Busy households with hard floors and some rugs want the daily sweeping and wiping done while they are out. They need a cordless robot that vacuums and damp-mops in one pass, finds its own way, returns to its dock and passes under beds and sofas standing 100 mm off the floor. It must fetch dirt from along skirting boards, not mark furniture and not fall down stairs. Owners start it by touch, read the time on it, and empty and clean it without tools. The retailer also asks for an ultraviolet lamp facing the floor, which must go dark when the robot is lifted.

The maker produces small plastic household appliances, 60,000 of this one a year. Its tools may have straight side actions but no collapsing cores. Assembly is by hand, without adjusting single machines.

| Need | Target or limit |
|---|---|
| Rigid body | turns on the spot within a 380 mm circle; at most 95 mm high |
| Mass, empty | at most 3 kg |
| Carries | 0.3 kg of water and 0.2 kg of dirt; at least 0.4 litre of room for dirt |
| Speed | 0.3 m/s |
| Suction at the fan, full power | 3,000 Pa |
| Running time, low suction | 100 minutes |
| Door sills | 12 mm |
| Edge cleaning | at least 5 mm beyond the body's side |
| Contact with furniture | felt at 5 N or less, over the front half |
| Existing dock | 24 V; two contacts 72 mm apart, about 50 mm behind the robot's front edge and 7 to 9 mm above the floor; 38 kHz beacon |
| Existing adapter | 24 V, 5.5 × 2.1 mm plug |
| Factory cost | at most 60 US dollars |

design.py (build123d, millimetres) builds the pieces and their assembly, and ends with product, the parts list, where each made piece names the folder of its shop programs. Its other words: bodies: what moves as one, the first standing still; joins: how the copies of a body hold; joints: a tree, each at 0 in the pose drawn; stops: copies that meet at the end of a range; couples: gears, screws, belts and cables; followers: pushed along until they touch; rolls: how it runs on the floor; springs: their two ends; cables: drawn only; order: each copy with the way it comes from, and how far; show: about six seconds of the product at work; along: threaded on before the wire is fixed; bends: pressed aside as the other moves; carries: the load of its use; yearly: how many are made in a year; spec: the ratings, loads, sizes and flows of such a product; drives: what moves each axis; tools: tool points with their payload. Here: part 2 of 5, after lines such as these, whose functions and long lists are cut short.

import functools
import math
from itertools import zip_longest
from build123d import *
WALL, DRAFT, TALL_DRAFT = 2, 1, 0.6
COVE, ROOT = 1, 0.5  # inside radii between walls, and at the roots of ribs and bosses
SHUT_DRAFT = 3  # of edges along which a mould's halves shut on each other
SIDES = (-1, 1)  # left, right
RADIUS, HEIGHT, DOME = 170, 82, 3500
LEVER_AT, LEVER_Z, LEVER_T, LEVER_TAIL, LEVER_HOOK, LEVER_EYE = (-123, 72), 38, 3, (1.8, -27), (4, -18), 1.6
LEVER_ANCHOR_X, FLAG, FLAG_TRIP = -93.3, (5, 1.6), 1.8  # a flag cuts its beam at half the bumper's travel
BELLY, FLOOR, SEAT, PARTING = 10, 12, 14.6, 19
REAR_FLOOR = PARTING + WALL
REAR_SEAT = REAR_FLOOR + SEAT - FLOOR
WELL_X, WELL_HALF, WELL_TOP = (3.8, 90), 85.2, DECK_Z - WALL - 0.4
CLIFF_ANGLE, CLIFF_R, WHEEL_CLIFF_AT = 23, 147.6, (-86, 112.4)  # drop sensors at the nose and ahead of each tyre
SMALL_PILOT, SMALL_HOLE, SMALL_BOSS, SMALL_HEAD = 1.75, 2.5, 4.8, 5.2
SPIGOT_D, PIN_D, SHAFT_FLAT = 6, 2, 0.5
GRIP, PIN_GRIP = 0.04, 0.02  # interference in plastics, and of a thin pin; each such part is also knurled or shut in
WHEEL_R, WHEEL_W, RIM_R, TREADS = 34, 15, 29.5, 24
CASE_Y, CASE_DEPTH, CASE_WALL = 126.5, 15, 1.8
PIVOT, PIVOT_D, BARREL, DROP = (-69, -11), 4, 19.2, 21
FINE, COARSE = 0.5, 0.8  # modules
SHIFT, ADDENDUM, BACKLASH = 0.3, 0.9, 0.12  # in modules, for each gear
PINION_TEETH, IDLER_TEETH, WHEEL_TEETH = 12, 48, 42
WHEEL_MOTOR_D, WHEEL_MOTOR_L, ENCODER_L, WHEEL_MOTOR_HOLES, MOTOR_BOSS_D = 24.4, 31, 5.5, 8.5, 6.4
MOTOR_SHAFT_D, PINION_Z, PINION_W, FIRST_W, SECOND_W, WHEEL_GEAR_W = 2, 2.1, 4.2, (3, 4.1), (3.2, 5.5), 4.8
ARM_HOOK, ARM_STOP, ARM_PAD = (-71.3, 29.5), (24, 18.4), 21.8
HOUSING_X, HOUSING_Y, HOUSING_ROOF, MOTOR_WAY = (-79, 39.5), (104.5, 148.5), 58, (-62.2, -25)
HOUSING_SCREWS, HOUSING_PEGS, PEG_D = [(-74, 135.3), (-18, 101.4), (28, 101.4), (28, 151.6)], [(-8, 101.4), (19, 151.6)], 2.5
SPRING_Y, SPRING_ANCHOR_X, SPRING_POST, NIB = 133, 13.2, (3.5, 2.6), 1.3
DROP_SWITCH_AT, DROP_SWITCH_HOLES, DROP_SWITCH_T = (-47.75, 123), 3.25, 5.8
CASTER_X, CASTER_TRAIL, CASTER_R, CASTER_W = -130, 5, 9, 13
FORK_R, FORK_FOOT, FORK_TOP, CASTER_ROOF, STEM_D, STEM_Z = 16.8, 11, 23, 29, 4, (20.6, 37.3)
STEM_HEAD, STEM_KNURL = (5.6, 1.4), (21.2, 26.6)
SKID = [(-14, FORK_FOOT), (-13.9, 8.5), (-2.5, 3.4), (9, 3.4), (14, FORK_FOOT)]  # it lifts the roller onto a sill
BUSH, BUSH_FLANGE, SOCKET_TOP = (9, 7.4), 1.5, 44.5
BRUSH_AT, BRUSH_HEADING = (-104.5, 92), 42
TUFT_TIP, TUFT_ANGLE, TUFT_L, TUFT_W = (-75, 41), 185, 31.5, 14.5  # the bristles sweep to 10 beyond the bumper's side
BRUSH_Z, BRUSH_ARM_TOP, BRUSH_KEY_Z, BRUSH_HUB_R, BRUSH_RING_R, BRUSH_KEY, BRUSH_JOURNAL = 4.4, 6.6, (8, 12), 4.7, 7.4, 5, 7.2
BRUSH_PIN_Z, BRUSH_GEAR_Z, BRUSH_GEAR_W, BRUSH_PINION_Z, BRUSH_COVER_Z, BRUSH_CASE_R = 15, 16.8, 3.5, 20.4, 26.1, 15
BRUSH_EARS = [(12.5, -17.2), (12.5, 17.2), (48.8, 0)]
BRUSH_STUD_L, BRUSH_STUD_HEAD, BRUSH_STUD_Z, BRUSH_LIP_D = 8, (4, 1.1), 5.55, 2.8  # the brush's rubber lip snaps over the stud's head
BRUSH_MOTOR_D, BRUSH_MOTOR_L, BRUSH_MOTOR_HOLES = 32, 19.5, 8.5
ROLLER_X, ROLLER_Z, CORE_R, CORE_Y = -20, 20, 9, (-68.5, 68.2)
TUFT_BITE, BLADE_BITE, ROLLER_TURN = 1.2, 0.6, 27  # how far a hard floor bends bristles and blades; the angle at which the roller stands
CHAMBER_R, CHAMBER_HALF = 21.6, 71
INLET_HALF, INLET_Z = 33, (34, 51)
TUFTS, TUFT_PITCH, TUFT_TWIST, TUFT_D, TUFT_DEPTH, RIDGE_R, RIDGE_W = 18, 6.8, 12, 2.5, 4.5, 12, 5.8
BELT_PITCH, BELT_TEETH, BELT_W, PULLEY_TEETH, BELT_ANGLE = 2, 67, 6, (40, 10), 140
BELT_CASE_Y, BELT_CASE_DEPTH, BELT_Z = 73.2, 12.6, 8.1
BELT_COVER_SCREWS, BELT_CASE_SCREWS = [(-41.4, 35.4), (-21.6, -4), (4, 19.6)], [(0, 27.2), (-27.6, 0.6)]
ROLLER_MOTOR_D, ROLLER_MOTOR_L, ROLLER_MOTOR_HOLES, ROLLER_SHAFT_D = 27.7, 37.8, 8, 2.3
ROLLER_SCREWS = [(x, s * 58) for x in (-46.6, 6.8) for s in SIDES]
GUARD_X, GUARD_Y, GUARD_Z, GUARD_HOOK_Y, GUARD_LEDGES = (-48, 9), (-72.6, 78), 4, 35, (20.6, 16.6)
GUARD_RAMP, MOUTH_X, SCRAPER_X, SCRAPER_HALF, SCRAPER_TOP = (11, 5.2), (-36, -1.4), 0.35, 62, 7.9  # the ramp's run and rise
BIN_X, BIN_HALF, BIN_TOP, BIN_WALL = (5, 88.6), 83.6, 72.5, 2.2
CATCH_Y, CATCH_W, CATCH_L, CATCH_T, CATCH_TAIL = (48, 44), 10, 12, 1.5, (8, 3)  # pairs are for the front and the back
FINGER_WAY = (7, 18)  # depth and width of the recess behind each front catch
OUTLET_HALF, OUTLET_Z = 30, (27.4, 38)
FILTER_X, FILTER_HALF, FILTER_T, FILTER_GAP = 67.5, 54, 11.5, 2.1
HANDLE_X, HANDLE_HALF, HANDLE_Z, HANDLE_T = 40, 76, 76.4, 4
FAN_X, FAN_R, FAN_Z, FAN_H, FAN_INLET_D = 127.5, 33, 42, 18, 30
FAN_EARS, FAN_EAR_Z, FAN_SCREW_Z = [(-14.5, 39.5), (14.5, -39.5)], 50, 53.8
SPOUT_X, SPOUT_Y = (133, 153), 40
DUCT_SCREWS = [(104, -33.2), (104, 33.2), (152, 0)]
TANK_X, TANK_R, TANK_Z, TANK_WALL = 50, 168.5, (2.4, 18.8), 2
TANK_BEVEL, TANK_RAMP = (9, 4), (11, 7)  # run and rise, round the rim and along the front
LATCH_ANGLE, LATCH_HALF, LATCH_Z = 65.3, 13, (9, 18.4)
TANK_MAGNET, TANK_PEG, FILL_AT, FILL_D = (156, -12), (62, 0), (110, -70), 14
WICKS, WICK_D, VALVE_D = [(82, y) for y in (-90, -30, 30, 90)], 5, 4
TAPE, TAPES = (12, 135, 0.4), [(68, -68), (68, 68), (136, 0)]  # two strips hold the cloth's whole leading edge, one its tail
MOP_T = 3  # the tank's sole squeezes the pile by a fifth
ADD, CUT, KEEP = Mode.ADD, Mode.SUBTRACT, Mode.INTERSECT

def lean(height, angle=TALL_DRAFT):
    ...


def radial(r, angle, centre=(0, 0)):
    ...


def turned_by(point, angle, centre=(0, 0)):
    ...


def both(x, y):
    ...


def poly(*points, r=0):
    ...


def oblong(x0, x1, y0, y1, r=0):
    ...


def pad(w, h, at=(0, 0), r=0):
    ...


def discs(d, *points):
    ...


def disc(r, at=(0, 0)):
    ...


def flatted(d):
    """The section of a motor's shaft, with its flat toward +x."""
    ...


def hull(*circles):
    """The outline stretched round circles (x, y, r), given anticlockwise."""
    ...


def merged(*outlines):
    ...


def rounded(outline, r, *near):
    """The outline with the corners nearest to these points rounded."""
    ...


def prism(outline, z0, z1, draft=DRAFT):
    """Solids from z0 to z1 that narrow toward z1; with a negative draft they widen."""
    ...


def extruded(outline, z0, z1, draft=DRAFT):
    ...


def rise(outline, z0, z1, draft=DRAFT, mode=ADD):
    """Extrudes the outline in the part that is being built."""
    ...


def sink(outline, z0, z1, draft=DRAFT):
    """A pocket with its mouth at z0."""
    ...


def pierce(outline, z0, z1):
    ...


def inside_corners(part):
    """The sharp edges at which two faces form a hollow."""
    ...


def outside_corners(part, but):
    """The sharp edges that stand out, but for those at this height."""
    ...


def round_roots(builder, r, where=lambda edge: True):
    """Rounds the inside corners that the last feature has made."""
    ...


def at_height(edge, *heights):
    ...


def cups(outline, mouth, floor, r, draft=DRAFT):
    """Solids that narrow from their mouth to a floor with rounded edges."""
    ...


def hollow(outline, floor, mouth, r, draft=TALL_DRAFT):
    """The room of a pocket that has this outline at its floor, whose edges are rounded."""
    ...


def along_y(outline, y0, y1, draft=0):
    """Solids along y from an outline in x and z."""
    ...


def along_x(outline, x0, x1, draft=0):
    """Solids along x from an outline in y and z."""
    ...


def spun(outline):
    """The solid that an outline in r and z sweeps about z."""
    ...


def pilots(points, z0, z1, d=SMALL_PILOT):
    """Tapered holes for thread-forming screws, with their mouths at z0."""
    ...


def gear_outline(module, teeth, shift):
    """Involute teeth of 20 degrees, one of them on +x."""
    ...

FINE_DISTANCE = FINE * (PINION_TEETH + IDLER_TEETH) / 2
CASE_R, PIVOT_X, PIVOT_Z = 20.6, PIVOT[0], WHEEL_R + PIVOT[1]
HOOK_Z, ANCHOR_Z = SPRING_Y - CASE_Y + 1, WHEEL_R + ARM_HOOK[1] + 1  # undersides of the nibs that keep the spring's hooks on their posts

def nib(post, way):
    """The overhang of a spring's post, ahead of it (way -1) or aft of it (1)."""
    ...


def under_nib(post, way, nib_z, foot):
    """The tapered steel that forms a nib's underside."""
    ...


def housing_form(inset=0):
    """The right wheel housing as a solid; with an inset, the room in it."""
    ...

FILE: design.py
def housing_corner(grow=0):
    """The outer front corner, which is cut away to clear the chassis' wall."""
    slant = poly((-90, CASE_Y), (-71.1 + grow, CASE_Y), (-48.5 + grow, 152), (-90, 152))
    return extruded(oblong(-90, 0, CASE_Y + 6 - grow, 152), SEAT, HOUSING_ROOF + WALL, -TALL_DRAFT) & extruded(slant, SEAT, HOUSING_ROOF + WALL, -SHUT_DRAFT)


def leaning(x0, x1, top, aft=-1):
    """An outline in x and z from the seat up, whose ends lean for a shut-off."""
    run = lean(top - SEAT, SHUT_DRAFT)
    return poly((x0, SEAT), (x1, SEAT), (x1 + aft * run, top), (x0 + run, top))


def motor_way():
    return along_y(leaning(*MOTOR_WAY, MOTOR_WAY_TOP), 100, 109)[0]


MOTOR_WAY_TOP = HOUSING_ROOF - 1.5
SLOT_END = -53.3  # it catches the arm a degree past its drop, so that the loose module keeps its spring
ARM_SLOT = [(-75.5, CASE_Y - 0.7), (SLOT_END, CASE_Y - 0.7), (SLOT_END, SPRING_Y - 3.4), (SPRING_ANCHOR_X - 3.7, SPRING_Y - 3.4), (SPRING_ANCHOR_X - 3.7, SPRING_Y + 3.6), (-75.5, SPRING_Y + 3.6)]
PIN_WALLS = (HOUSING_Y[0] + 1.2, CASE_Y + 3.8)  # where the pivot pin is held
ANCHOR = (SPRING_ANCHOR_X, SPRING_Y)
SWITCH_SCREW, SWITCH_PEG = ((DROP_SWITCH_AT[0], DROP_SWITCH_AT[1] + s * DROP_SWITCH_HOLES) for s in SIDES)


def pivot_ways():
    """The holes in which the pivot pin turns, through the inner and the outer wall."""
    hole = disc(PIVOT_D / 2 + 0.08, (PIVOT_X, PIVOT_Z))
    return along_y(hole, CASE_Y - BARREL + 1, 70), along_y(hole, PIN_WALLS[1] - 0.5, 180)


def make_right_wheel_housing():
    roof = HOUSING_ROOF + WALL
    pivot_wall = extruded(oblong(HOUSING_X[0] + 1.4, 0, PIN_WALLS[1], PIN_WALLS[1] + 4), SEAT, HOUSING_ROOF + 0.3, -TALL_DRAFT) & along_y(leaning(-90, PIVOT_X + 4.2, roof, 1.2), 100, 150)[0]
    with BuildPart() as housing:
        add(housing_form())
        add(housing_form(WALL), mode=CUT)
        add(pivot_wall)
        fillet([e for e in inside_corners(housing.part) if not at_height(e, roof)], COVE)
        fillet(inside_corners(housing.part), 0.4)  # the vault's foot, beside the arm's slot
        rise(pad(7, 1.4, (0, CASE_Y + 13)), WHEEL_R + ARM_PAD - lean(12.3), HOUSING_ROOF, -DRAFT)  # upper stop
        add(extruded(poly(*ARM_SLOT), HOUSING_ROOF - COVE, roof, 0).cut(pivot_wall), mode=CUT)
        add(housing_corner(), mode=CUT)
        rise(oblong(HOUSING_X[0] + 2.2, PIVOT_X + 4.6, PIN_WALLS[0] + 0.7, CASE_Y - BARREL + 0.3), SEAT, HOUSING_ROOF + 0.3, -TALL_DRAFT)  # takes up the arm's end play
        add(motor_way(), mode=CUT)
        add([s for group in pivot_ways() for s in group], mode=CUT)
        for ears, top in ((HOUSING_SCREWS, SEAT + 7), (HOUSING_PEGS, SEAT + 2.5)):
            rise(discs(SMALL_BOSS + 0.4, *ears), SEAT, top)
            rise([hull((x, y, 1), (x, y + math.copysign(3.5, CASE_Y - y), 1)) for x, y in ears], SEAT, top)
        pilots(HOUSING_SCREWS, SEAT, SEAT + 7)
        pierce(discs(PEG_D + 0.2, *HOUSING_PEGS), SEAT, SEAT + 2.5)
        rise(pad(SPRING_POST[0], 6, ANCHOR), roof, ANCHOR_Z - 2, 0)
        rise(pad(*SPRING_POST, ANCHOR), roof, ANCHOR_Z + NIB, 0)
        rise(nib(ANCHOR, 1), ANCHOR_Z, ANCHOR_Z + NIB, 0)
        add(under_nib(ANCHOR, 1, ANCHOR_Z, HOUSING_ROOF), mode=CUT)
        rise(disc(1, SWITCH_PEG), roof, roof + 3, 0)  # a peg and a screw hold the drop switch
        rise(disc(2.2, SWITCH_SCREW), HOUSING_ROOF, roof - 4.3)
        pierce(disc(0.8, SWITCH_SCREW), roof - 4.3, roof)
    return housing.part


def make_left_wheel_housing():
    return mirror(make_right_wheel_housing(), Plane.XZ)


# Caster
def fork_form(inset=0):
    top, foot = FORK_TOP - inset, FORK_FOOT - bool(inset)
    corner = (FORK_R - inset - lean(top - foot, 2), top)
    return spun(rounded(poly((0, foot), (FORK_R - inset, foot), corner, (0, top)), 8 - inset, corner))


def make_caster_fork():
    """A bell that stays up in its pocket, and two cheeks that run on below it as skids."""
    plans = [pad(40, 2, (0, s * (CASTER_W / 2 + 1.5))) for s in SIDES]
    with BuildPart() as cheeks:
        rise(plans, FORK_FOOT, CASTER_ROOF, -TALL_DRAFT)
        add(fork_form(0.8), mode=KEEP)
    with BuildPart() as skids:
        add(along_y(rounded(poly(*SKID), 3, *SKID[1:4]), -FORK_R, FORK_R))
        rise(plans, FORK_FOOT, 0, TALL_DRAFT, KEEP)
    with BuildPart() as fork:
        add(fork_form())
        add(fork_form(1.6), mode=CUT)
        add([cheeks.part, skids.part])
        rise(disc(4.2), FORK_TOP, CASTER_ROOF - BUSH_FLANGE - 0.05)
        rise(disc(3.6), FORK_TOP - 1, STEM_Z[0] - 1.2)
        pierce(disc((STEM_D - GRIP) / 2), STEM_Z[0], CASTER_ROOF)  # its floor sets the stem's end float
        add(caster_pin_ways(), mode=CUT)
    return fork.part


def caster_pin_ways():
    return [s for side in SIDES for s in along_y(disc((PIN_D - GRIP) / 2, (CASTER_TRAIL, CASTER_R)), side * (CASTER_W / 2), side * 12) + along_y(disc(1.5, (CASTER_TRAIL, CASTER_R)), side * 60, side * 12, TALL_DRAFT / 2 + 0.25)]


def make_caster_roller():
    half = CASTER_W / 2
    with BuildPart() as roller:
        with BuildSketch(Plane.XZ):
            with BuildLine():
                ThreePointArc((CASTER_R - 1, -half), (CASTER_R, 0), (CASTER_R - 1, half))
                Polyline((CASTER_R - 1, half), (1.1, half), (1.1, -half), (CASTER_R - 1, -half))
            make_face()
        revolve(axis=Axis.Z)
        for s in SIDES:
            sink(disc(CASTER_R - 2.7) - disc(3), s * half, s * 1, 2)
    return roller.part


def bush_bore():
    return prism(disc(STEM_D / 2 + 0.08), STEM_Z[1], 0, 0)


def make_caster_bush():
    """The stem turns in it. Two ramped arms hold it in the chassis, and the whole caster pulls out at about 20 N."""
    w, foot, top, barb = BUSH[0] / 2, CASTER_ROOF - BUSH_FLANGE, STEM_Z[1] - 0.3, 0.55
    half = [(w + 2, foot), (w + 2, CASTER_ROOF), (w + lean(SOCKET_TOP - CASTER_ROOF), CASTER_ROOF), (w, SOCKET_TOP), (w + barb, SOCKET_TOP + barb), (w + barb, SOCKET_TOP + 0.9),
            (w - 0.2, SOCKET_TOP + 2.5), (w - 1.1, SOCKET_TOP + 2.5), (w - 1.1, top)]
    with BuildPart() as bush:
        for s in SIDES:
            add(along_y(poly(*half, *[(-x, z) for x, z in half[::-1]]), 0, s * BUSH[1] / 2, TALL_DRAFT))
        add(bush_bore(), mode=CUT)
    return bush.part


def stem_profile():
    (low, high), r, head_r, top = STEM_Z, STEM_D / 2, STEM_HEAD[0] / 2, STEM_Z[1] + STEM_HEAD[1]
    return [(0, low), (r - 0.3, low), (r, low + 0.5), (r, high - 0.2), (r + 0.2, high), (head_r - 0.2, high), (head_r, high + 0.2), (head_r, top - 0.3), (head_r - 0.3, top), (0, top)]


def make_caster_stem():
    with BuildPart() as stem:
        with BuildSketch(Plane.XZ):
            Polygon(*stem_profile(), align=None)
        revolve(axis=Axis.Z)
    return stem.part


# Side brushes. The gearbox stands about the brush's axis with its motor on +x
BRUSH_MOTOR_AT, BRUSH_FIRST_AT = (2 * FINE_DISTANCE, 0), (FINE_DISTANCE, 0)
BRUSH_MOTOR_SCREWS = both(2 * FINE_DISTANCE, BRUSH_MOTOR_HOLES)
BRUSH_FLOOR = SEAT + 1.6


def brush_outline(inset=0):
    return hull((0, 0, BRUSH_CASE_R - inset), (*BRUSH_MOTOR_AT, BRUSH_CASE_R - inset))


def brush_ears(r):
    return [hull((*p, r), (*turned_by((-4, 0), 0 if p[1] == 0 else math.copysign(90, p[1]), p), r)) for p in BRUSH_EARS]


def make_brush_case():
    with BuildPart() as case:
        rise(merged(brush_outline(), *brush_ears(2.4)), SEAT, BRUSH_COVER_Z, TALL_DRAFT)
        add(hollow(brush_outline(1.7), BRUSH_FLOOR, BRUSH_COVER_Z, 0.8), mode=CUT)
        rise(disc(5.4), SEAT, BRUSH_KEY_Z[1] + 0.3)  # bearing, and pilot in the chassis
        rise([disc(5), disc(2.4, BRUSH_FIRST_AT)], BRUSH_FLOOR, BRUSH_GEAR_Z - 0.15)
        rise(disc(1.5, BRUSH_MOTOR_AT), BRUSH_FLOOR, BRUSH_PINION_Z - 0.6)  # keeps the pinion on its shaft
        rise(disc(BRUSH_JOURNAL / 2 + 0.08), BRUSH_GEAR_Z, BELLY, -TALL_DRAFT, CUT)
        rise(disc(2.4, BRUSH_FIRST_AT), SEAT, BRUSH_PIN_Z - 1.2)
        pierce(disc((PIN_D - PIN_GRIP) / 2, BRUSH_FIRST_AT), BRUSH_PIN_Z, BRUSH_COVER_Z)
        pilots(BRUSH_EARS, SEAT, SEAT + 5.2)
        pilots(BRUSH_EARS, BRUSH_COVER_Z, BRUSH_COVER_Z - 5.2)
    return case.part


def make_brush_cover():
    top = BRUSH_COVER_Z + WALL
    with BuildPart() as cover:
        rise(merged(brush_outline(0.12), *brush_ears(2.6)), BRUSH_COVER_Z, top)
        rise((brush_outline(1.7) - brush_outline(2.8) - pad(12, 40, BRUSH_MOTOR_AT)).faces(), BRUSH_COVER_Z, BRUSH_COVER_Z - 1.2, 0)  # locating lip
        rise(disc(2.6, BRUSH_FIRST_AT), BRUSH_COVER_Z, BRUSH_GEAR_Z + sum(FIRST_W) + 0.2)
        pierce([disc(1.9), *discs(PIN_D + 0.03, BRUSH_FIRST_AT), disc(MOTOR_BOSS_D / 2 + 0.05, BRUSH_MOTOR_AT), *discs(2.3, *BRUSH_MOTOR_SCREWS), *discs(SMALL_HOLE, *BRUSH_EARS)], BRUSH_FLOOR, top)
    return cover.part


def make_brush_gear():
    top = BRUSH_GEAR_Z + BRUSH_GEAR_W
    with BuildPart() as gear:
        rise(gear_outline(FINE, IDLER_TEETH, -SHIFT), BRUSH_GEAR_Z, top, 0)
        sink(disc(9.6) - disc(3.4), top, top - 1.5, 5)
        rise(disc(2.15), top, BRUSH_COVER_Z - 0.3)
        rise(disc(1.8), top, BRUSH_COVER_Z + WALL - 0.2, 0)
        rise(disc(BRUSH_JOURNAL / 2), BRUSH_GEAR_Z, BRUSH_KEY_Z[1], 0)
        rise(pad(BRUSH_KEY, BRUSH_KEY, r=0.5), *BRUSH_KEY_Z[::-1], TALL_DRAFT)
        pierce(disc((PIN_D - PIN_GRIP) / 2), BRUSH_KEY_Z[0], BRUSH_STUD_Z + BRUSH_STUD_L)  # its floor sets the stud's height
    return gear.part


TUFT_ROOT = radial(-TUFT_L, TUFT_ANGLE, TUFT_TIP)
TUFT_GRIP, TUFT_ROOT_W, TUFT_ROOT_Z, TUFT_COVER = 5, 4, (4.2, 5.8), 0.8


def make_brush_hub():
    """A socket for the gear's square, with a hole that lets the stud's head through and six ribs for the rubber to grip."""
    low, top = BRUSH_KEY_Z
    with BuildPart() as hub:
        rise(disc(BRUSH_HUB_R), BRUSH_ARM_TOP, top - 0.2, TALL_DRAFT)
        rise([Rot(0, 0, 60 * k) * oblong(BRUSH_HUB_R - 1, BRUSH_HUB_R + 1.1, -0.7, 0.7) for k in range(6)], BRUSH_ARM_TOP, low + 0.4, 0)
        rise(pad(BRUSH_KEY + 0.04, BRUSH_KEY + 0.04, r=0.3), low, top, -TALL_DRAFT, CUT)
        pierce(disc(BRUSH_STUD_HEAD[0] / 2 + 0.2), BRUSH_ARM_TOP, low)
    return hub.part


def tuft_seats(side):
    """The roots of one brush's two tufts, about its axis."""
    return [Rot(0, 0, half) * Pos(TUFT_ROOT[0], -side * TUFT_ROOT[1]) * Rot(0, 0, -side * TUFT_ANGLE) for half in (0, 180)]


def tuft_root():
    return extruded(oblong(-TUFT_GRIP, 0, -TUFT_ROOT_W / 2, TUFT_ROOT_W / 2), *TUFT_ROOT_Z, 0)


def brush_arms(side):
    """Two soft arms, moulded over the hub and the roots of their trailing tufts; about half a newton folds one back along a wall."""
    seats, half = tuft_seats(side), TUFT_ROOT_W / 2 + TUFT_COVER + 0.1
    elbows = [tuple((seat * Pos(-TUFT_GRIP + 0.5, 0)).position)[:2] for seat in seats]
    ring = poly((0, BRUSH_Z), (BRUSH_HUB_R + 0.6, BRUSH_Z), (BRUSH_RING_R, BRUSH_ARM_TOP - 0.6), (BRUSH_RING_R + 0.02, BRUSH_ARM_TOP), (BRUSH_RING_R - 0.3, BELLY - 0.6), (0, BELLY - 0.6))
    with BuildPart() as arms:
        add(spun(ring))
        rise([hull((0, 0, 3.4), (*elbow, 2.2)) for elbow in elbows], BRUSH_ARM_TOP, BRUSH_Z)
        rise([seat * rounded(oblong(-TUFT_GRIP - 2, 0, -half, half), 2.7, *both(-20, half)) for seat in seats], BRUSH_ARM_TOP, TUFT_ROOT_Z[0] - TUFT_COVER, 0)
        pierce(disc(BRUSH_HUB_R - 1), BRUSH_ARM_TOP, BELLY)
        pierce(disc(BRUSH_LIP_D / 2), BRUSH_Z, BRUSH_ARM_TOP)  # the lip under the hub
        sink(disc(BRUSH_STUD_HEAD[0] / 2 + 0.5), BRUSH_Z, BRUSH_STUD_Z + 0.05)
        add([make_brush_hub(), *[seat * tuft_root() for seat in seats]], mode=CUT)
    return arms.part


def make_left_brush_arms():
    return brush_arms(-1)


def make_right_brush_arms():
    return brush_arms(1)


def make_side_tuft():
    """A fan of nylon bristles along +x that dips to the floor."""
    (low, high), half = TUFT_ROOT_Z, TUFT_ROOT_W / 2
    with BuildPart() as tuft:
        add(along_y(poly((-TUFT_GRIP, low), (0.3, low), (7, 1.2), (20, 0), (TUFT_L, 0), (TUFT_L, 0.4), (20, 0.8), (7.3, 2.6), (0.6, high), (-TUFT_GRIP, high)), -TUFT_W, TUFT_W))
        tips = [(TUFT_L - 1.2 * (1 - k % 2), TUFT_W * (k / 8 - 0.5)) for k in range(9)]
        rise(poly((-TUFT_GRIP, -half), (0.5, -half), *tips, (0.5, half), (-TUFT_GRIP, half)), 0, BELLY, 0, KEEP)
    return tuft.part


# Roller head. In the belt case's own frame the roller's axis is z, pointing left, with x aft and y up
PULLEY_R = [n * BELT_PITCH / (2 * math.pi) for n in PULLEY_TEETH]
BELT_RUN = (BELT_TEETH * BELT_PITCH - math.pi * sum(PULLEY_R)) / 4
BELT_DISTANCE = BELT_RUN + math.sqrt(BELT_RUN**2 - (PULLEY_R[0] - PULLEY_R[1]) ** 2 / 2)
ROLLER_MOTOR_AT = radial(BELT_DISTANCE, BELT_ANGLE)
ROLLER_MOTOR_SCREWS = [radial(s * ROLLER_MOTOR_HOLES, BELT_ANGLE + 90, ROLLER_MOTOR_AT) for s in SIDES]
HOUSING_END, DRIVE_KEY, KEY_L, CAP_W, BELT_PLATE = CHAMBER_HALF + WALL, 5.6, 4.8, 10, 2.2
BACK_X, DRIVE_NOTCH = WELL_X[0] - 2.2, 10


def chamber(grow, foot):
    """The roller's chamber with its throat; grown by a wall, the housing's form."""
    front, back, top = ROLLER_X - CHAMBER_R - grow, BACK_X + grow * 1.1, ROLLER_Z + CHAMBER_R + grow
    tilt = lambda z: lean(z - SEAT, DRAFT)
    section = poly((front + tilt(foot), foot), (back - tilt(foot), foot), (back - tilt(top), top), (front + tilt(top), top))
    throat = poly((ROLLER_X - 8 - grow, top - 2), (back - tilt(top - 2), top - 2), (back - tilt(INLET_Z[1] + 1 + grow), INLET_Z[1] + 1 + grow), (-10 - grow / 2, INLET_Z[1] + 1 + grow))
    ends = lambda half: extruded(oblong(-60, 20, -half, half), foot, HEIGHT)
    return (along_y(rounded(section, CHAMBER_R - 1 + grow, (front, top)), -90, 90)[0] & ends(CHAMBER_HALF + grow)).fuse(along_y(throat, -90, 90)[0] & ends(INLET_HALF + 2 + grow))


def inlet_way():
    return along_x(pad(2 * INLET_HALF, INLET_Z[1] - INLET_Z[0], (0, sum(INLET_Z) / 2), 4), BACK_X - 1.2, 40, -TALL_DRAFT)


BELT_LUGS = [(ROLLER_X + x, ROLLER_Z + z) for x, z in BELT_CASE_SCREWS]


def belt_case_pilots():
    return along_y(discs(SMALL_PILOT, *BELT_LUGS), -HOUSING_END + 5.6, -BELT_CASE_Y)


def cap_notch():
    """The seat of the roller's cap, in the idle end."""
    half, top = CAP_W / 2, ROLLER_Z + CAP_W / 2 + 0.05
    foot = half + lean(top - SEAT, SHUT_DRAFT)
    return along_y(rounded(poly((ROLLER_X - foot, SEAT), (ROLLER_X + foot, SEAT), (ROLLER_X + half, top), (ROLLER_X - half, top)), 1, (-40, top), (0, top)), 60, 80)


def make_roller_housing():
    """Its back is the front wall of the bin's well."""
    drive_notch = hull((ROLLER_X, ROLLER_Z, DRIVE_NOTCH), (ROLLER_X, 0, DRIVE_NOTCH + lean(ROLLER_Z, DRAFT)))
    (x0, z0), (x1, z1) = BELT_LUGS
    with BuildPart() as room:
        add(chamber(0, SEAT - 1))
        fillet(outside_corners(room.part, but=SEAT - 1), COVE)
    with BuildPart() as housing:
        add(chamber(WALL, SEAT))
        back = poly((BACK_X - 0.8, 40), (WELL_X[0] - lean(40 - SEAT, DRAFT), 40), (WELL_X[0] - lean(WELL_TOP - SEAT, DRAFT), WELL_TOP), (BACK_X - 0.5, WELL_TOP))
        add(along_y(back, -90, 90)[0] & extruded(oblong(-60, 20, -HOUSING_END, HOUSING_END), SEAT, HEIGHT))
        fillet(inside_corners(housing.part), COVE)
        end = lambda z: -HOUSING_END + lean(z - SEAT, DRAFT)
        rise(oblong(x0 - 2.4, x0 + 2.4, end(z0 - 5), -HOUSING_END + 7), z0 - 5, z0 + 2.6, DRAFT)  # lugs for the belt case
        rise(oblong(x1 - 2.4, x1 + 5, end(SEAT), -HOUSING_END + 7), SEAT, z1 + 2.6, DRAFT)
        add(along_y(discs(4.2, *BELT_LUGS), -HOUSING_END + 1, -BELT_CASE_Y))
        rise(discs(SMALL_BOSS + 0.4, *ROLLER_SCREWS), SEAT, REAR_FLOOR)
        rise([pad(4, 2, (x + math.copysign(2.4, ROLLER_X - x), y)) for x, y in ROLLER_SCREWS], SEAT, REAR_FLOOR)
        add(room.part, mode=CUT)
        add(along_y(drive_notch, -80, -60) + cap_notch(), mode=CUT)
        pierce(discs(SMALL_PILOT, *ROLLER_SCREWS), SEAT, REAR_FLOOR)
        add(inlet_way() + belt_case_pilots(), mode=CUT)
    return housing.part


def belt_outline(inset=0):
    return hull((0, 0, 16 - inset), (*ROLLER_MOTOR_AT, 12.8 - inset))


def make_belt_case():
    tabs = [hull((*p, 3), (p[0] * 0.6 - 4, p[1] * 0.5 + 5, 4)) for p in BELT_CASE_SCREWS]
    with BuildPart() as case:
        rise(merged(belt_outline(), *discs(SMALL_BOSS + 0.4, *BELT_COVER_SCREWS)), 0, BELT_CASE_DEPTH, TALL_DRAFT)
        rise(disc(9.8), 0, -3.8)
        fillet(inside_corners(case.part), ROOT)
        rise([t - belt_outline(1) for t in tabs], 0, BELT_PLATE, TALL_DRAFT)
        rise(belt_outline(1.6), BELT_PLATE, BELT_CASE_DEPTH, -TALL_DRAFT, CUT)
        fillet(case.faces().filter_by_position(Axis.Z, BELT_PLATE - 0.1, BELT_PLATE + 0.1).sort_by(SortBy.AREA)[-1].edges(), 0.7)  # it ends short of the motor's screw heads
        pierce(disc(8 - GRIP / 2), BELT_PLATE, BELT_PLATE - 5)  # seat of a 688 bearing, with a lead-in
        sink(disc(8.3), BELT_PLATE, BELT_PLATE - 2.4, 8.5)
        pierce([disc(6.8), disc(5.05, ROLLER_MOTOR_AT), *discs(2.8, *ROLLER_MOTOR_SCREWS), *discs(SMALL_HOLE, *BELT_CASE_SCREWS)], -4, BELT_PLATE)
        pilots(BELT_COVER_SCREWS, BELT_CASE_DEPTH, BELT_CASE_DEPTH - 6)
        sink(discs(SMALL_HOLE, *BELT_COVER_SCREWS), 0, BELT_CASE_DEPTH - 7.5)
    return case.part


PULLEY_END = BELT_Z + BELT_W / 2 + 0.7


def make_belt_cover():
    top = BELT_CASE_DEPTH + 1.8
    with BuildPart() as cover:
        rise(merged(belt_outline(0.13), *discs(SMALL_BOSS + 0.6, *BELT_COVER_SCREWS)), BELT_CASE_DEPTH, top)
        rise(belt_outline(1.6) - belt_outline(2.7) - disc(18), BELT_CASE_DEPTH, BELT_CASE_DEPTH - 1, 0)  # locating lip
        rise(disc(4), BELT_CASE_DEPTH, PULLEY_END)
        rise(disc(2.97), PULLEY_END, PULLEY_END - 4.8, 0)  # peg for a 686 bearing
        sink(disc(1.5), top, PULLEY_END - 3.4)
        pierce(discs(SMALL_HOLE, *BELT_COVER_SCREWS), BELT_CASE_DEPTH, top)
    return cover.part


def pulley_outline(teeth):
    """Round grooves for a GT2 belt of 2 mm pitch."""
    r = teeth * BELT_PITCH / (2 * math.pi) - 0.28
    half = math.degrees(0.62 / r)
    at = lambda k, a, depth=0: radial(r - depth, 360 * k / teeth + a)
    grooves = [Edge.make_three_point_arc(at(k, -half), at(k, 0, 0.72), at(k, half)) for k in range(teeth)]
    return Face(Wire(grooves + [Edge.make_three_point_arc(at(k, half), at(k + 0.5, 0), at(k + 1, -half)) for k in range(teeth)]))


def make_roller_pulley():
    flange, key = BELT_Z - BELT_W / 2 - 0.3, -4.4
    with BuildPart() as pulley:
        rise(disc(PULLEY_R[0] + 0.8), flange - 1, flange, 0)
        rise(pulley_outline(PULLEY_TEETH[0]), flange, PULLEY_END, 0)
        rise(disc(5.2), flange - 1, BELT_PLATE)
        rise(disc(4 + GRIP / 2), BELT_PLATE, BELT_PLATE - 5, 0)
        rise(disc(3.9), BELT_PLATE - 5, key)
        rise(pad(DRIVE_KEY, DRIVE_KEY, r=0.7), key, key - KEY_L, 3)  # short and tapered, so that the roller can tilt off it
        sink(disc(10.4) - disc(8.2), PULLEY_END, flange + 1, 2)
        pierce(disc(6.5 - GRIP / 2), PULLEY_END, PULLEY_END - 5)  # seat of a 686 bearing
        sink(disc(5.4), PULLEY_END - 5, PULLEY_END - 6)
        sink(disc(1.9), PULLEY_END - 6, key + 1.5)
        sink(disc(1.2), key + 1.5, key - KEY_L, TALL_DRAFT)
    return pulley.part


def make_motor_pulley():
    low = BELT_Z - BELT_W / 2 - 0.3
    with BuildPart() as pulley:
        rise(pulley_outline(PULLEY_TEETH[1]), low, low + BELT_W + 0.6, 0)
        rise(disc(PULLEY_R[1] + 1.2), low + BELT_W + 0.6, low + BELT_W + 1.5, 0)
        pierce(flatted(ROLLER_SHAFT_D - GRIP), 0, BELT_CASE_DEPTH)
    return pulley.part


BLADE_T, BLADE_ROOT, BLADE_Y = 1.5, CORE_R - 0.5, (-58, 65.2)
ROW_MIDDLE, ROW_HALF = 3, 62.5  # each row is a shallow V, which gathers the dirt toward the throat
TUFT_YS = [ROW_MIDDLE + TUFT_PITCH * (k - TUFTS + 0.5) / 2 for k in range(2 * TUFTS)]  # the rows take them in turn, so they leave no stripe
TUFT_SPOTS = [(y, 180 * (k % 2) + TUFT_TWIST * (2 * abs(y - ROW_MIDDLE) / ROW_HALF - 1)) for k, y in enumerate(TUFT_YS)]  # y and angle from +x


def core_bores():
    """The drive socket, and the long bore with the seat of a 686 bearing."""
    y0, y1 = CORE_Y
    socket = along_y(pad(DRIVE_KEY + 0.45, DRIVE_KEY + 0.45, r=0.5), y0 + 8.5, y0 - 30, -TALL_DRAFT)
    bore = along_y(disc(6.5 - GRIP / 2), y1 - 5, y1 + 30)[0].fuse(along_y(disc(5.6), y1 - 5, y0 + 11.5, TALL_DRAFT)[0])
    return socket, [bore]


def bare_core():
    y0, y1 = CORE_Y
    swing = radial(RIDGE_R - TUFT_DEPTH / 2, TUFT_TWIST)[1]
    row = [(ROW_MIDDLE - ROW_HALF + 0.5, swing), (ROW_MIDDLE, -swing), (y1 - 0.9, swing)]
    band = poly((y0 + 9.1, 0), *[(y, z - RIDGE_W / 2) for y, z in row], *[(y, z + RIDGE_W / 2) for y, z in row[::-1]])
    ridge = along_x(band, 0, RIDGE_R + 1)[0] & along_y(disc(RIDGE_R), y0, y1)[0]
    with BuildPart() as core:
        add(along_y(disc(CORE_R - 0.6), y0 + 9, y1) + along_y(disc(6.6), y0, y0 + 9))
        add([Rot(0, a, 0) * ridge for a in (0, 180)])  # they give the tufts' blind holes solid plastic
        for y in (y0 + 0.9, y1 - 0.9):  # flanges keep hair from the bearings
            add(Pos(0, y, 0) * Rot(90, 0, 0) * spun(poly((0, -0.9), (6, -0.9), (14, -0.6), (14, 0.6), (6, 0.9), (0, 0.9))))
        for s in SIDES:
            rise(oblong(-2.1, 2.1, BLADE_Y[0] - 1.3, BLADE_Y[1] + 0.9), s * 7, s * (BLADE_ROOT + 2.8))
            pierce(oblong(-BLADE_T / 2 - 0.03, BLADE_T / 2 + 0.03, BLADE_Y[0] - 0.1, BLADE_Y[1] + 1), s * BLADE_ROOT, s * 12)
        add([s for group in core_bores() for s in group], mode=CUT)
    return core.part


def tuft_place(y, angle):
    return Pos(0, y, 0) * Rot(0, 90 - angle, 0)


def make_roller_core():
    with BuildPart() as core:
        add(bare_core())
        add([tuft_place(*spot) * extruded(disc(TUFT_D / 2), RIDGE_R - TUFT_DEPTH, RIDGE_R + 1, 0) for spot in TUFT_SPOTS], mode=CUT)
    return core.part


def make_roller_tuft():
    root, r, tip = RIDGE_R - TUFT_DEPTH, (TUFT_D + GRIP) / 2, ROLLER_Z + TUFT_BITE
    with BuildPart() as tuft:
        with BuildSketch(Plane.XZ):
            Polygon((0, root), (r, root), (r, RIDGE_R), (2.6, tip - 0.2), (0, tip), align=None)
        revolve(axis=Axis.Z)
    return tuft.part


def make_roller_blade():
    with BuildPart() as blade:
        rise(oblong(BLADE_Y[0], BLADE_Y[1], BLADE_ROOT, ROLLER_Z + BLADE_BITE, 0.6), 0, BLADE_T, 0)
    return blade.part


def make_roller_cap():
    """From the bearing's face outward: a flange inside the housing's end wall, and a square that lies in that wall."""
    flange, out = CHAMBER_HALF - 0.35 - CORE_Y[1], HOUSING_END + 0.5 - CORE_Y[1]
    with BuildPart() as cap:
        rise(pad(CAP_W + 4, CAP_W + 1, r=1), flange, 0.8, 0)
        rise(pad(CAP_W, CAP_W, r=1), flange, out, 0)
        rise(disc(4), 0.8, 0)
        rise(disc(3 + GRIP / 2), 0, -4.8, 0)
        sink(pad(CAP_W - 3.4, CAP_W - 3.4, r=1), out, flange)
        sink(disc(1.4), flange, -3.2)
    return cap.part


GUARD_HOOKS = [(x, s * GUARD_HOOK_Y, ledge) for x, ledge in zip(GUARD_X, GUARD_LEDGES) for s in SIDES]
BARB, LATCH_W = 0.7, 7.8


def guard_latch(ledge):
    """A latch's corners, as reach beyond the rim and height."""
    return [(-0.1, BELLY - 2), (-1.45, BELLY - 2), (-1.2, ledge + 3.6), (-0.2, ledge + 3.6), (BARB + 0.15, ledge + 1.2), (BARB + 0.15, ledge + 0.8), (0.05, ledge)]


def latch_taper(x, y):
    """A latch narrows toward its tip."""
    return along_x(poly(*[(y + s * (LATCH_W / 2 - lean(z - BELLY + 2, SHUT_DRAFT)), z) for s, z in ((-1, BELLY - 2), (1, BELLY - 2), (1, CASTER_ROOF), (-1, CASTER_ROOF))]), x - 5, x + 5)[0]

def guard_plan(grow=0):
    """Its right front corner is the rounder, to let that side's brush pass."""
    (x0, x1), (y0, y1) = GUARD_X, GUARD_Y
    plan = rounded(oblong(x0 - grow, x1 + grow, y0 - grow, y1 + grow), 12 + grow, (x0, y0), (x1, y0), (x1, y1))
    return rounded(plan, 18 + grow, (x0, y1))


def guard_form(inset=0):
    return extruded(guard_plan(-inset), BELLY + bool(inset), GUARD_Z + inset, 3)


def guard_ramp(inset=0):
    """All above the slope on which a sill lifts the robot."""
    (run, up), x, z = GUARD_RAMP, GUARD_X[0], GUARD_Z + 1.1 * inset
    return along_y(poly((x - run, z + 2 * up), (x + 2 * run, z - up), (30, z - up), (30, HEIGHT), (x - run, HEIGHT)), -100, 100)[0]


def make_roller_guard():
    """A tray round the roller's mouth; four latches on its rim hold it in the chassis, and their ramps let go at a pull of about 25 N on one end."""
    floor = GUARD_Z + 1.6
    with BuildPart() as guard:
        add(guard_form())
        chamfer(guard.faces().sort_by(Axis.Z)[0].edges(), 1.2)
        tray = guard_form(1.6)
        add(tray.fillet(0.8, [e for e in tray.edges() if at_height(e, floor)]) & guard_ramp(1.6), mode=CUT)
        for x, y, ledge in GUARD_HOOKS:
            hook = poly(*[(x + math.copysign(1, x) * out, z) for out, z in guard_latch(ledge)])
            add(along_y(hook, y - 4, y + 4)[0] & latch_taper(x, y))
        rise([pad(5, 1.2, (x, y + t * 4.5)) for x, y, _ in GUARD_HOOKS[2:] for t in SIDES], floor, BELLY, -DRAFT, CUT)
        add(guard_ramp(), mode=KEEP)
        rise(pad(8, 2, (ROLLER_X, CHAMBER_HALF + 1.2)), floor, ROLLER_Z - CAP_W / 2 - 0.1)  # holds the roller's cap up
        rise(oblong(MOUTH_X[1], 2 * SCRAPER_X - MOUTH_X[1] + 0.3, -SCRAPER_HALF - 1.6, SCRAPER_HALF + 1.6), floor, SCRAPER_TOP + 1.3)  # a closed channel carries the scraper
        round_roots(guard, ROOT, lambda edge: edge.center().X > SCRAPER_X)
        rise(pad(1.06, 2 * SCRAPER_HALF + 0.2, (SCRAPER_X, 0)), SCRAPER_TOP, GUARD_Z, -TALL_DRAFT, CUT)
        pierce(oblong(*MOUTH_X, -CHAMBER_HALF + 2, CHAMBER_HALF - 1.4, 2), GUARD_Z, floor)
    return guard.part


def make_scraper():
    with BuildPart() as scraper:
        rise(oblong(-SCRAPER_HALF, SCRAPER_HALF, 0.1, SCRAPER_TOP, 0.5), 0, 1, 0)
    return scraper.part


# Bin, filters and ducts
GASKET_T, GASKET_W, SQUEEZED = 2, 3.4, 1.4
BIN_FLOOR, BIN_RIM, COVER_TOP = REAR_FLOOR + BIN_WALL, BIN_TOP - SQUEEZED, BIN_TOP + 1.8
BIN_SPREAD, CATCH_Z = lean(BIN_TOP - REAR_FLOOR, DRAFT), BIN_TOP - CATCH_L
BIN_CATCHES = [(way, x, s * y) for way, x, y in zip(SIDES, BIN_X, CATCH_Y) for s in SIDES]
FILTER_Z = (BIN_FLOOR + FILTER_GAP, BIN_TOP - GASKET_T - FILTER_GAP)
FILTER_H, FILTER_MID, FILTER_SLOT = FILTER_Z[1] - FILTER_Z[0], sum(FILTER_Z) / 2, FILTER_HALF + FILTER_GAP


def bin_plan(inset=0):
    return oblong(BIN_X[0] + inset, BIN_X[1] - inset, -BIN_HALF + inset, BIN_HALF - inset, 6 - inset)


def flutes(grow=0, r=0):
    """The catches of the bin's cover lie flush in them."""
    return [pad(2 * (CATCH_T + 0.1 + grow + WALL), CATCH_W + 2.4 + 2 * grow, (x + way * WALL, y), r) for way, x, y in BIN_CATCHES]


def fluted_plan(inset=0):
    return (bin_plan(inset) - flutes(inset)).faces()[0]


def bin_ways():
    """Inlet and outlet, for the front and the back."""
    inlet = pad(2 * INLET_HALF, INLET_Z[1] - INLET_Z[0], (0, sum(INLET_Z) / 2), 4)
    outlet = pad(2 * OUTLET_HALF, OUTLET_Z[1] - OUTLET_Z[0], (0, sum(OUTLET_Z) / 2), 4)
    return along_x(inlet, BIN_X[0] + BIN_WALL + 0.4, -30, -TALL_DRAFT), along_x(outlet, BIN_X[1] - BIN_WALL - 0.4, 120, -TALL_DRAFT)


def make_dust_bin():
    back, lip = BIN_X[1] - BIN_WALL, FILTER_HALF - 3
    recesses = lambda grow: [pad(2 * (FINGER_WAY[0] + grow), FINGER_WAY[1] + 2 * grow, p, 2 + grow) for p in both(BIN_X[0], CATCH_Y[0])]
    with BuildPart() as room:
        rise(fluted_plan(BIN_WALL), BIN_FLOOR, BIN_RIM, -DRAFT)
        sink(recesses(BIN_WALL), REAR_FLOOR, CATCH_Z - 1 + BIN_WALL)
    with BuildPart() as tub:
        rise(bin_plan(), REAR_FLOOR, BIN_RIM, -DRAFT)
        fillet(tub.faces().sort_by(Axis.Z)[0].edges(), COVE + WALL)
        add(room.part, mode=CUT)
        for s in SIDES:  # rails for the filter
            rail = [(FILTER_X - 2.2, lip), (FILTER_X - 0.1, lip), (FILTER_X - 0.1, FILTER_SLOT), (FILTER_X + FILTER_T + 0.1, FILTER_SLOT), (FILTER_X + FILTER_T + 0.1, lip),
                    (FILTER_X + FILTER_T + 2.2, lip), (FILTER_X + FILTER_T + 2.2, FILTER_SLOT), (back + 1.5, FILTER_SLOT), (back + 1.5, FILTER_SLOT + 2.1), (FILTER_X - 2.2, FILTER_SLOT + 2.1)]
            rise(poly(*[(x, s * y) for x, y in rail]), BIN_FLOOR, BIN_RIM, TALL_DRAFT)
        fillet(inside_corners(tub.part), COVE)
        sink(flutes(r=1.3), REAR_FLOOR, BIN_RIM)
        add(cups(recesses(0), REAR_FLOOR, CATCH_Z - 1, COVE), mode=CUT)
        for way, x, y in BIN_CATCHES:
            barb = [(CATCH_T + 0.8, CATCH_Z + 0.05), (CATCH_T - 0.9, CATCH_Z + 0.05), (CATCH_T - 0.9, CATCH_Z + 0.5), (CATCH_T + 0.8, CATCH_Z + 3.6)]
            add(along_y(poly(*[(x + way * (BIN_SPREAD - depth), z) for depth, z in barb]), y - 2.8, y + 2.8))
        add([s for group in bin_ways() for s in group], mode=CUT)
    return tub.part


def catch_eyes():
    """The eyes in the cover's catches, for the front and the back."""
    eyes = lambda y: [pad(6.2, 3.4, (s * y, CATCH_Z + 1.7)) for s in SIDES]
    return [along_x(eyes(y), x + way * (BIN_SPREAD - CATCH_T), x + way * 30, -TALL_DRAFT) for way, x, y in zip(SIDES, BIN_X, CATCH_Y)]


def handle_ways(y0, d):
    return [along_y(disc(d / 2, (HANDLE_X, HANDLE_Z)), s * y0, s * 110) for s in SIDES]


def seal_window(inset=0):
    return oblong(BIN_X[0] + 6.5 + inset, FILTER_X - 4 - inset, 5 + inset - BIN_HALF, BIN_HALF - 5 - inset, 4 - inset)


def make_bin_cover():
    """A fingertip behind each long front catch frees it with about 5 N; the cover then tips up and slides off the rear barbs."""
    with BuildPart() as cover:
        rise(bin_plan(-BIN_SPREAD), BIN_TOP, COVER_TOP)
        for inset, mode, draft in ((ROOT, ADD, DRAFT), (ROOT + 1.5, CUT, -DRAFT)):  # a rib stiffens it against the seal
            rise(seal_window(inset), BIN_TOP, BIN_TOP - 5, draft, mode)
        for way, x, y in BIN_CATCHES:
            rise(pad(CATCH_T, CATCH_W, (x + way * (BIN_SPREAD - CATCH_T / 2), y)), BIN_TOP, CATCH_Z - CATCH_TAIL[way > 0], TALL_DRAFT)
        fillet([e for e in inside_corners(cover.part) if e.length > CATCH_T + 1], ROOT)
        rise([pad(7, 3, (HANDLE_X, s * (HANDLE_HALF + 1.8))) for s in SIDES], COVER_TOP, HANDLE_Z + 2.1)
        add([s for group in catch_eyes() + handle_ways(HANDLE_HALF, PIN_D + 0.15) for s in group], mode=CUT)
    return cover.part


def make_bin_seal():
    """Under the cover: it seals the rim, the filter's top and the rails that part clean air from dirty."""
    notched = (bin_plan(-BIN_SPREAD) - [pad(2 * CATCH_T + 0.4, CATCH_W + 0.4, (x + way * BIN_SPREAD, y)) for way, x, y in BIN_CATCHES]).faces()[0]
    corners = [v for v in notched.vertices() if abs(abs(v.Y) - CATCH_Y[0]) < CATCH_W]
    with BuildPart() as seal:
        rise(notched.fillet_2d(0.6, corners) - seal_window(), 0, GASKET_T, 0)
    return seal.part


def make_bin_handle():
    bail = oblong(HANDLE_X - 2.3, HANDLE_X + 36, -HANDLE_HALF, HANDLE_HALF)
    outline = rounded(bail, 14, *both(100, 80)) - oblong(0, HANDLE_X + 29, 6 - HANDLE_HALF, HANDLE_HALF - 6, 8)
    with BuildPart() as handle:
        for s in SIDES:
            rise(outline, HANDLE_Z, HANDLE_Z + s * HANDLE_T / 2)
        add(along_y(oblong(HANDLE_X - 3, HANDLE_X, HANDLE_Z - 3, HANDLE_Z + 3) - disc(HANDLE_T / 2 - 0.02, (HANDLE_X, HANDLE_Z)), -90, 90), mode=CUT)
        add([s for group in handle_ways(HANDLE_HALF - 6.5, PIN_D - PIN_GRIP) for s in group], mode=CUT)
    return handle.part


def make_bin_flap():
    """It hangs behind the inlet, and the air lifts it."""
    with BuildPart() as flap:
        rise(oblong(-INLET_HALF - 2, INLET_HALF + 2, INLET_Z[0] - 2, INLET_Z[1] + 7, 2), 0, 0.5, 0)
    return flap.part


def make_filter_frame():
    """From its front; it has the mesh before it and the HEPA pack in it."""
    with BuildPart() as frame:
        rise(pad(2 * FILTER_HALF, FILTER_H, r=1), 0, FILTER_T, TALL_DRAFT)
        add(hollow(pad(2 * FILTER_HALF - 3.4, FILTER_H - 3.4, r=COVE), 1.5, FILTER_T, ROOT), mode=CUT)
        pierce([pad(22, FILTER_H - 8, (24.5 * (k - 1.5), 0), 2) for k in range(4)], 0, 1.5)
    return frame.part


def make_filter_mesh():
    with BuildPart() as mesh:
        rise(pad(2 * FILTER_HALF - 7, FILTER_H - 4, r=2), 0, 0.5, 0)
    return mesh.part


def make_filter_seal():
    """Round the frame's rim; it widens upward, as the slot does."""
    over, rise_of = 0.9, FILTER_H + 2 * FILTER_GAP
    low, high, half = -rise_of / 2 - over, rise_of / 2 + over, FILTER_SLOT + over
    with BuildPart() as seal:
        rise(poly((-half, low), (half, low), (half + lean(rise_of), high), (-half - lean(rise_of), high), r=COVE + over) - pad(2 * FILTER_HALF - 0.12, FILTER_H - 0.12, r=1), 0, 6, 0)
    return seal.part


def frame_gasket(half, low, high):
    with BuildPart() as gasket:
        rise(oblong(-half - GASKET_W, half + GASKET_W, low - GASKET_W, high + GASKET_W, 4 + GASKET_W) - oblong(-half, half, low, high, 4), 0, GASKET_T, 0)
    return gasket.part


def make_inlet_gasket():
    return frame_gasket(INLET_HALF + 0.4, INLET_Z[0] - 0.4, INLET_Z[1] + 0.4)


def make_outlet_gasket():
    return frame_gasket(OUTLET_HALF + 0.2, OUTLET_Z[0] - 0.2, OUTLET_Z[1] + 0.2)


def make_fan_gasket():
    with BuildPart() as gasket:
        rise(disc(FAN_INLET_D / 2 + 5) - disc(FAN_INLET_D / 2), 0, GASKET_T, 0)
    return gasket.part


DUCT_TOP, DUCT_HALF = FAN_Z - 1.4, 38


def duct_hull(inset=0):
    return hull((WELL_X[1] - 2, 14, 21 - inset), (WELL_X[1] - 2, -14, 21 - inset), (FAN_X, 0, 22.5 - inset))


def duct_bounds(inset=0):
    return oblong(WELL_X[1] + (2.4 if inset else 0.8), 200, -50, 50)


def duct_plan(inset=0):
    return duct_hull(inset) & duct_bounds(inset)


def outlet_way():
    return along_x(pad(2 * OUTLET_HALF, OUTLET_Z[1] - OUTLET_Z[0], (0, sum(OUTLET_Z) / 2), 4), WELL_X[1] + 3.2, 60, -TALL_DRAFT)


def make_fan_duct():
    """A hood on the chassis; its front is the back wall of the bin's well."""
    x = WELL_X[1]
    with BuildPart() as room:
        add(cups(duct_hull(WALL), REAR_SEAT, DUCT_TOP - 1.8, COVE))
        add(cups(duct_bounds(WALL), REAR_SEAT, DUCT_TOP - 1.8, COVE), mode=KEEP)
    with BuildPart() as duct:
        rise(duct_plan(), REAR_SEAT, DUCT_TOP)
        fillet([e for e in duct.edges() if at_height(e, DUCT_TOP) and e.center().X > x + WALL], WALL)
        back = poly((x, REAR_SEAT), (x + 2.6, REAR_SEAT), (x + 2.1, WELL_TOP), (x + lean(WELL_TOP - REAR_SEAT, DRAFT), WELL_TOP))
        add(along_y(back, -50, 50)[0] & extruded(pad(400, 2 * DUCT_HALF), REAR_SEAT, HEIGHT, TALL_DRAFT))
        fillet(inside_corners(duct.part), COVE)
        rise(discs(SMALL_BOSS + 0.4, *DUCT_SCREWS), REAR_SEAT, REAR_SEAT + 7)
        add(room.part, mode=CUT)
        pierce([disc(FAN_INLET_D / 2, (FAN_X, 0))], DUCT_TOP - 1.8, DUCT_TOP)
        pierce(discs(SMALL_PILOT, *DUCT_SCREWS), REAR_SEAT, REAR_SEAT + 7)
        add(outlet_way(), mode=CUT)
    return duct.part


MOUTH = Plane((*radial(158, 23), 0), x_dir=(*radial(1, 113), 0), z_dir=(*radial(1, 23), 0))  # the exhaust duct's open end


def exhaust_section(grow):
    return oblong(SPOUT_X[0] - grow, SPOUT_X[1] + grow, FAN_Z - grow, FAN_Z + FAN_H + grow, 2 + grow)


def make_exhaust_duct():
    """A rubber sleeve on the fan's spout, cut off along the tail's wall."""
    with BuildPart() as duct:
        add(along_y(exhaust_section(1.8) - exhaust_section(-0.3), SPOUT_Y - 5, 120))
        split(bisect_by=MOUTH, keep=Keep.BOTTOM)
        pierce([oblong(SPOUT_X[1] - 1.5, 200, SPOUT_Y + 1.5, 200), oblong(0, 200, 91.5, 200)], 0, HEIGHT)  # no feather edges
    return duct.part


def make_exhaust_foam():
    with BuildPart() as foam:
        rise(oblong(-24, 34, FAN_Z - 2, FAN_Z + FAN_H + 2, 2), 0, 5, 0)
    return foam.part


# Water tank
TANK_SEAM = TANK_Z[1] - TANK_WALL
LATCH_BACK, LATCH_FACE, LATCH_HOOK_R, KEY_FLOOR = 158, 167.6, 162.4, LATCH_Z[0] - 0.5


def tank_plan(inset=0):
    plan = rounded(disc(TANK_R - inset) & oblong(TANK_X + inset, 200, -200, 200), 7 - inset, *both(TANK_X, 160))
    return plan.faces()[0]


def latch_bays(grow=0):
    """The pockets of the two keys; grown by a wall, they take in the tank's front corners."""
    ahead = LATCH_HALF + 0.5 + (12 if grow > 1 else grow)
    return [Rot(0, 0, s * LATCH_ANGLE) * oblong(LATCH_BACK - grow, 180, *sorted((-s * (LATCH_HALF + 0.5 + grow), s * ahead)), 1 + grow) for s in SIDES]


def key_pockets():
    """The rooms in which the two keys lie."""
    half, spread = LATCH_HALF + 0.5, lean(TANK_SEAM - KEY_FLOOR, SHUT_DRAFT)
    with BuildPart() as pocket:
        add(along_x(poly((-half, KEY_FLOOR), (half, KEY_FLOOR), (half + spread, TANK_SEAM), (-half - spread, TANK_SEAM)), LATCH_BACK - 1, 180))
        rise(oblong(LATCH_BACK, 190, -20, 20), KEY_FLOOR, TANK_SEAM, -DRAFT, KEEP)
        fillet([e for e in outside_corners(pocket.part, but=TANK_SEAM) if e.center().X < 179], COVE)
    return [Rot(0, 0, s * LATCH_ANGLE) * pocket.part for s in SIDES]


def tank_sole(inset=0):
    """All above the tank's underside, which is bevelled to ride over thresholds."""
    low, r, x = TANK_Z[0] + inset, TANK_R - TANK_BEVEL[0] - inset / 4, TANK_X + TANK_RAMP[0] + inset / 3
    rim = spun(poly((0, low), (r, low), (r + 2 * TANK_BEVEL[0], low + 2 * TANK_BEVEL[1]), (r + 2 * TANK_BEVEL[0], HEIGHT), (0, HEIGHT)))
    return rim & along_y(poly((x + TANK_RAMP[0], low - TANK_RAMP[1]), (200, low - TANK_RAMP[1]), (200, HEIGHT), (x - 2 * TANK_RAMP[0], HEIGHT), (x - 2 * TANK_RAMP[0], low + 2 * TANK_RAMP[1])), -200, 200)[0]


def make_water_tank():
    low = TANK_Z[0]
    with BuildPart() as room:
        rise(tank_plan(TANK_WALL), TANK_SEAM, low + TANK_WALL)
        add(tank_sole(TANK_WALL), mode=KEEP)
        rise(latch_bays(TANK_WALL + lean(TANK_SEAM - low, DRAFT)), low, TANK_SEAM, DRAFT, CUT)
        fillet([e for e in outside_corners(room.part, but=TANK_SEAM) if not at_height(e, low + TANK_WALL)], COVE)
    with BuildPart() as tank:
        rise(tank_plan(), TANK_SEAM, low)
        add(tank_sole(), mode=KEEP)
        add(room.part, mode=CUT)
        add(key_pockets(), mode=CUT)
        add(cups(latch_bays(-0.1), low, KEY_FLOOR - TANK_WALL, ROOT), mode=CUT)
        rise(discs(WICK_D + 2.2, *WICKS), low + 1, low + 4)
        pierce([pad(1.6, 9, p) for p in WICKS], low + TANK_WALL, low + 4)  # the last of the water reaches the wicks
        rise([pad(1.2, 24, (x, y)) for x, y in ((95, 0), (130, 0), (95, -110), (95, 110), (120, 60), (120, -40), (78, 60), (78, -60))], low + 1, TANK_SEAM, TALL_DRAFT)  # baffles carry the top
        fillet([e for e in tank.edges(Select.LAST) if at_height(e, low + TANK_WALL)], ROOT)
        pierce(discs(WICK_D - 0.6, *WICKS), low, low + 4)
        pierce(merged(*[pad(TAPE[0] + 0.4, TAPE[1] + 1.4, p) for p in TAPES[:2]]), low, low + 2 * TAPE[2])  # the tapes lie flush, so the whole sole presses the cloth
        pierce(pad(TAPE[0] + 0.4, TAPE[1] + 0.4, TAPES[2]), low, low + 2 * TAPE[2])
    return tank.part


def make_tank_top():
    top = TANK_Z[1]
    lip = lambda inset: (tank_plan(TANK_WALL + inset) - latch_bays(TANK_WALL + inset)).faces()[0]
    corners = [*both(TANK_X, LATCH_BACK - 10), *both(*radial(TANK_R, LATCH_ANGLE - 6))]
    with BuildPart() as plate:
        rise((tank_plan() - latch_bays(0.2)).faces()[0], TANK_SEAM, top)
        rise(rounded(lip(0.15), COVE, *corners) - lip(1.35), TANK_SEAM, TANK_SEAM - 1.5, 0)  # locates the weld
        rise(disc(FILL_D / 2 + 5, FILL_AT), TANK_SEAM, top - 3.6)
        rise(disc(FILL_D / 2 + 1.6, FILL_AT), top - 3.6, top - 5.5)
        sink(disc(FILL_D / 2 + 3.5, FILL_AT), top, top - 2)
        pierce(disc(FILL_D / 2, FILL_AT), top - 2, top - 5.5)
        rise(disc(4.6, TANK_MAGNET), TANK_SEAM, top - 4.4)
        pierce(disc(3.05, TANK_MAGNET), top, top - 3)
        rise(disc(SPIGOT_D / 2, TANK_PEG), top, REAR_FLOOR - 0.2, 3)  # locates the tank, so that its latches bear neither drag nor knocks
        sink(disc(1.4, TANK_PEG), TANK_SEAM, top + 0.2)
    return plate.part


def make_tank_plug():
    with BuildPart() as plug:
        rise(disc(FILL_D / 2 + 2.8), 0, 1.8, 0)
        rise(disc(FILL_D / 2 + 0.3), 0, -4.5, 0)
        chamfer(plug.faces().sort_by(Axis.Z)[0].edges(), 0.6)
        sink(disc(FILL_D / 2 - 1.8), -4.5, 0)
        pierce(disc(VALVE_D / 2 - 0.15), 0, 1.8)  # seat of the vent valve
        pierce(disc(VALVE_D / 2 + 1.3), 1.2, 1.8)
    return plug.part


def make_right_tank_latch():
    """About +x: a key on a spring arm, welded to the tank at its aft end, with a hook that reaches up through the chassis."""
    low, high = LATCH_Z
    hook = poly((LATCH_HOOK_R - 1.6, high - 1.6), (LATCH_HOOK_R - 1.5, REAR_FLOOR + 3), (LATCH_HOOK_R - 0.4, REAR_FLOOR + 3), (LATCH_HOOK_R + BARB + 0.1, REAR_FLOOR + 0.6), (LATCH_HOOK_R + BARB + 0.1, REAR_FLOOR + 0.05),
                (LATCH_HOOK_R, REAR_FLOOR + 0.05), (LATCH_HOOK_R, high), (LATCH_FACE - 1, high - 0.1), (LATCH_FACE - 1, high - 1.7))
    with BuildPart() as latch:
        add(along_x(oblong(-LATCH_HALF, LATCH_HALF, low, high, 1.5), LATCH_FACE - 1.6, LATCH_FACE))
        add(along_x(oblong(-LATCH_HALF + 0.2, -LATCH_HALF + 2.4, low + 1.5, high - 1.8), LATCH_FACE - 1.6, LATCH_BACK + 0.02, TALL_DRAFT))
        add(along_x(pad(1.4, 3, (LATCH_HALF - 2, low + 3)), LATCH_FACE - 1.6, LATCH_BACK + 1.7, TALL_DRAFT))  # ends the key's travel
        add(along_y(hook, 3, LATCH_HALF - 2)[0] & along_x(oblong(3, LATCH_HALF - 2, 0, 40), LATCH_FACE - 1, 150, SHUT_DRAFT)[0])
    return latch.part


def make_left_tank_latch():
    return mirror(make_right_tank_latch(), Plane.XZ)


def make_mop_cloth():
    with BuildPart() as cloth:
        rise(rounded(disc(TANK_R - TANK_BEVEL[0] + 2) & oblong(TAPES[0][0] - TAPE[0] / 2, 200, -200, 200), 10, *both(TANK_X, 160)), 0, MOP_T, 0)
    return cloth.part


def make_wick():
    with BuildPart() as wick:
        rise(disc(WICK_D / 2), 0, 4, 0)
    return wick.part


# Chassis and what closes it
BRUSHES = [Pos(BRUSH_AT[0], s * BRUSH_AT[1], 0) * Rot(0, 0, -s * BRUSH_HEADING) for s in SIDES]
BRUSH_SCREWS = [tuple((place * Pos(*p)).position)[:2] for place in BRUSHES for p in BRUSH_EARS]
WHEEL_SCREWS = [(x, s * y) for s in SIDES for x, y in HOUSING_SCREWS]
FAN_SCREWS = [(FAN_X + x, y) for x, y in FAN_EARS]
LEVERS = both(*LEVER_AT)
LEVER_ANCHORS, LEVER_SPRING_Z = both(LEVER_ANCHOR_X, LEVER_AT[1] + LEVER_HOOK[1]), LEVER_Z + LEVER_T / 2
LEVER_WIRE = 0.5
NOSE_CLIFFS = [Rot(0, 0, 180 + s * CLIFF_ANGLE) * Pos(CLIFF_R, 0) * Rot(0, 0, -90) for s in SIDES]
WHEEL_CLIFFS = [Pos(*p) * Rot(0, 0, -90) for p in both(*WHEEL_CLIFF_AT)]
CLIFFS = [WHEEL_CLIFFS[1], *NOSE_CLIFFS, WHEEL_CLIFFS[0]]  # from right to left
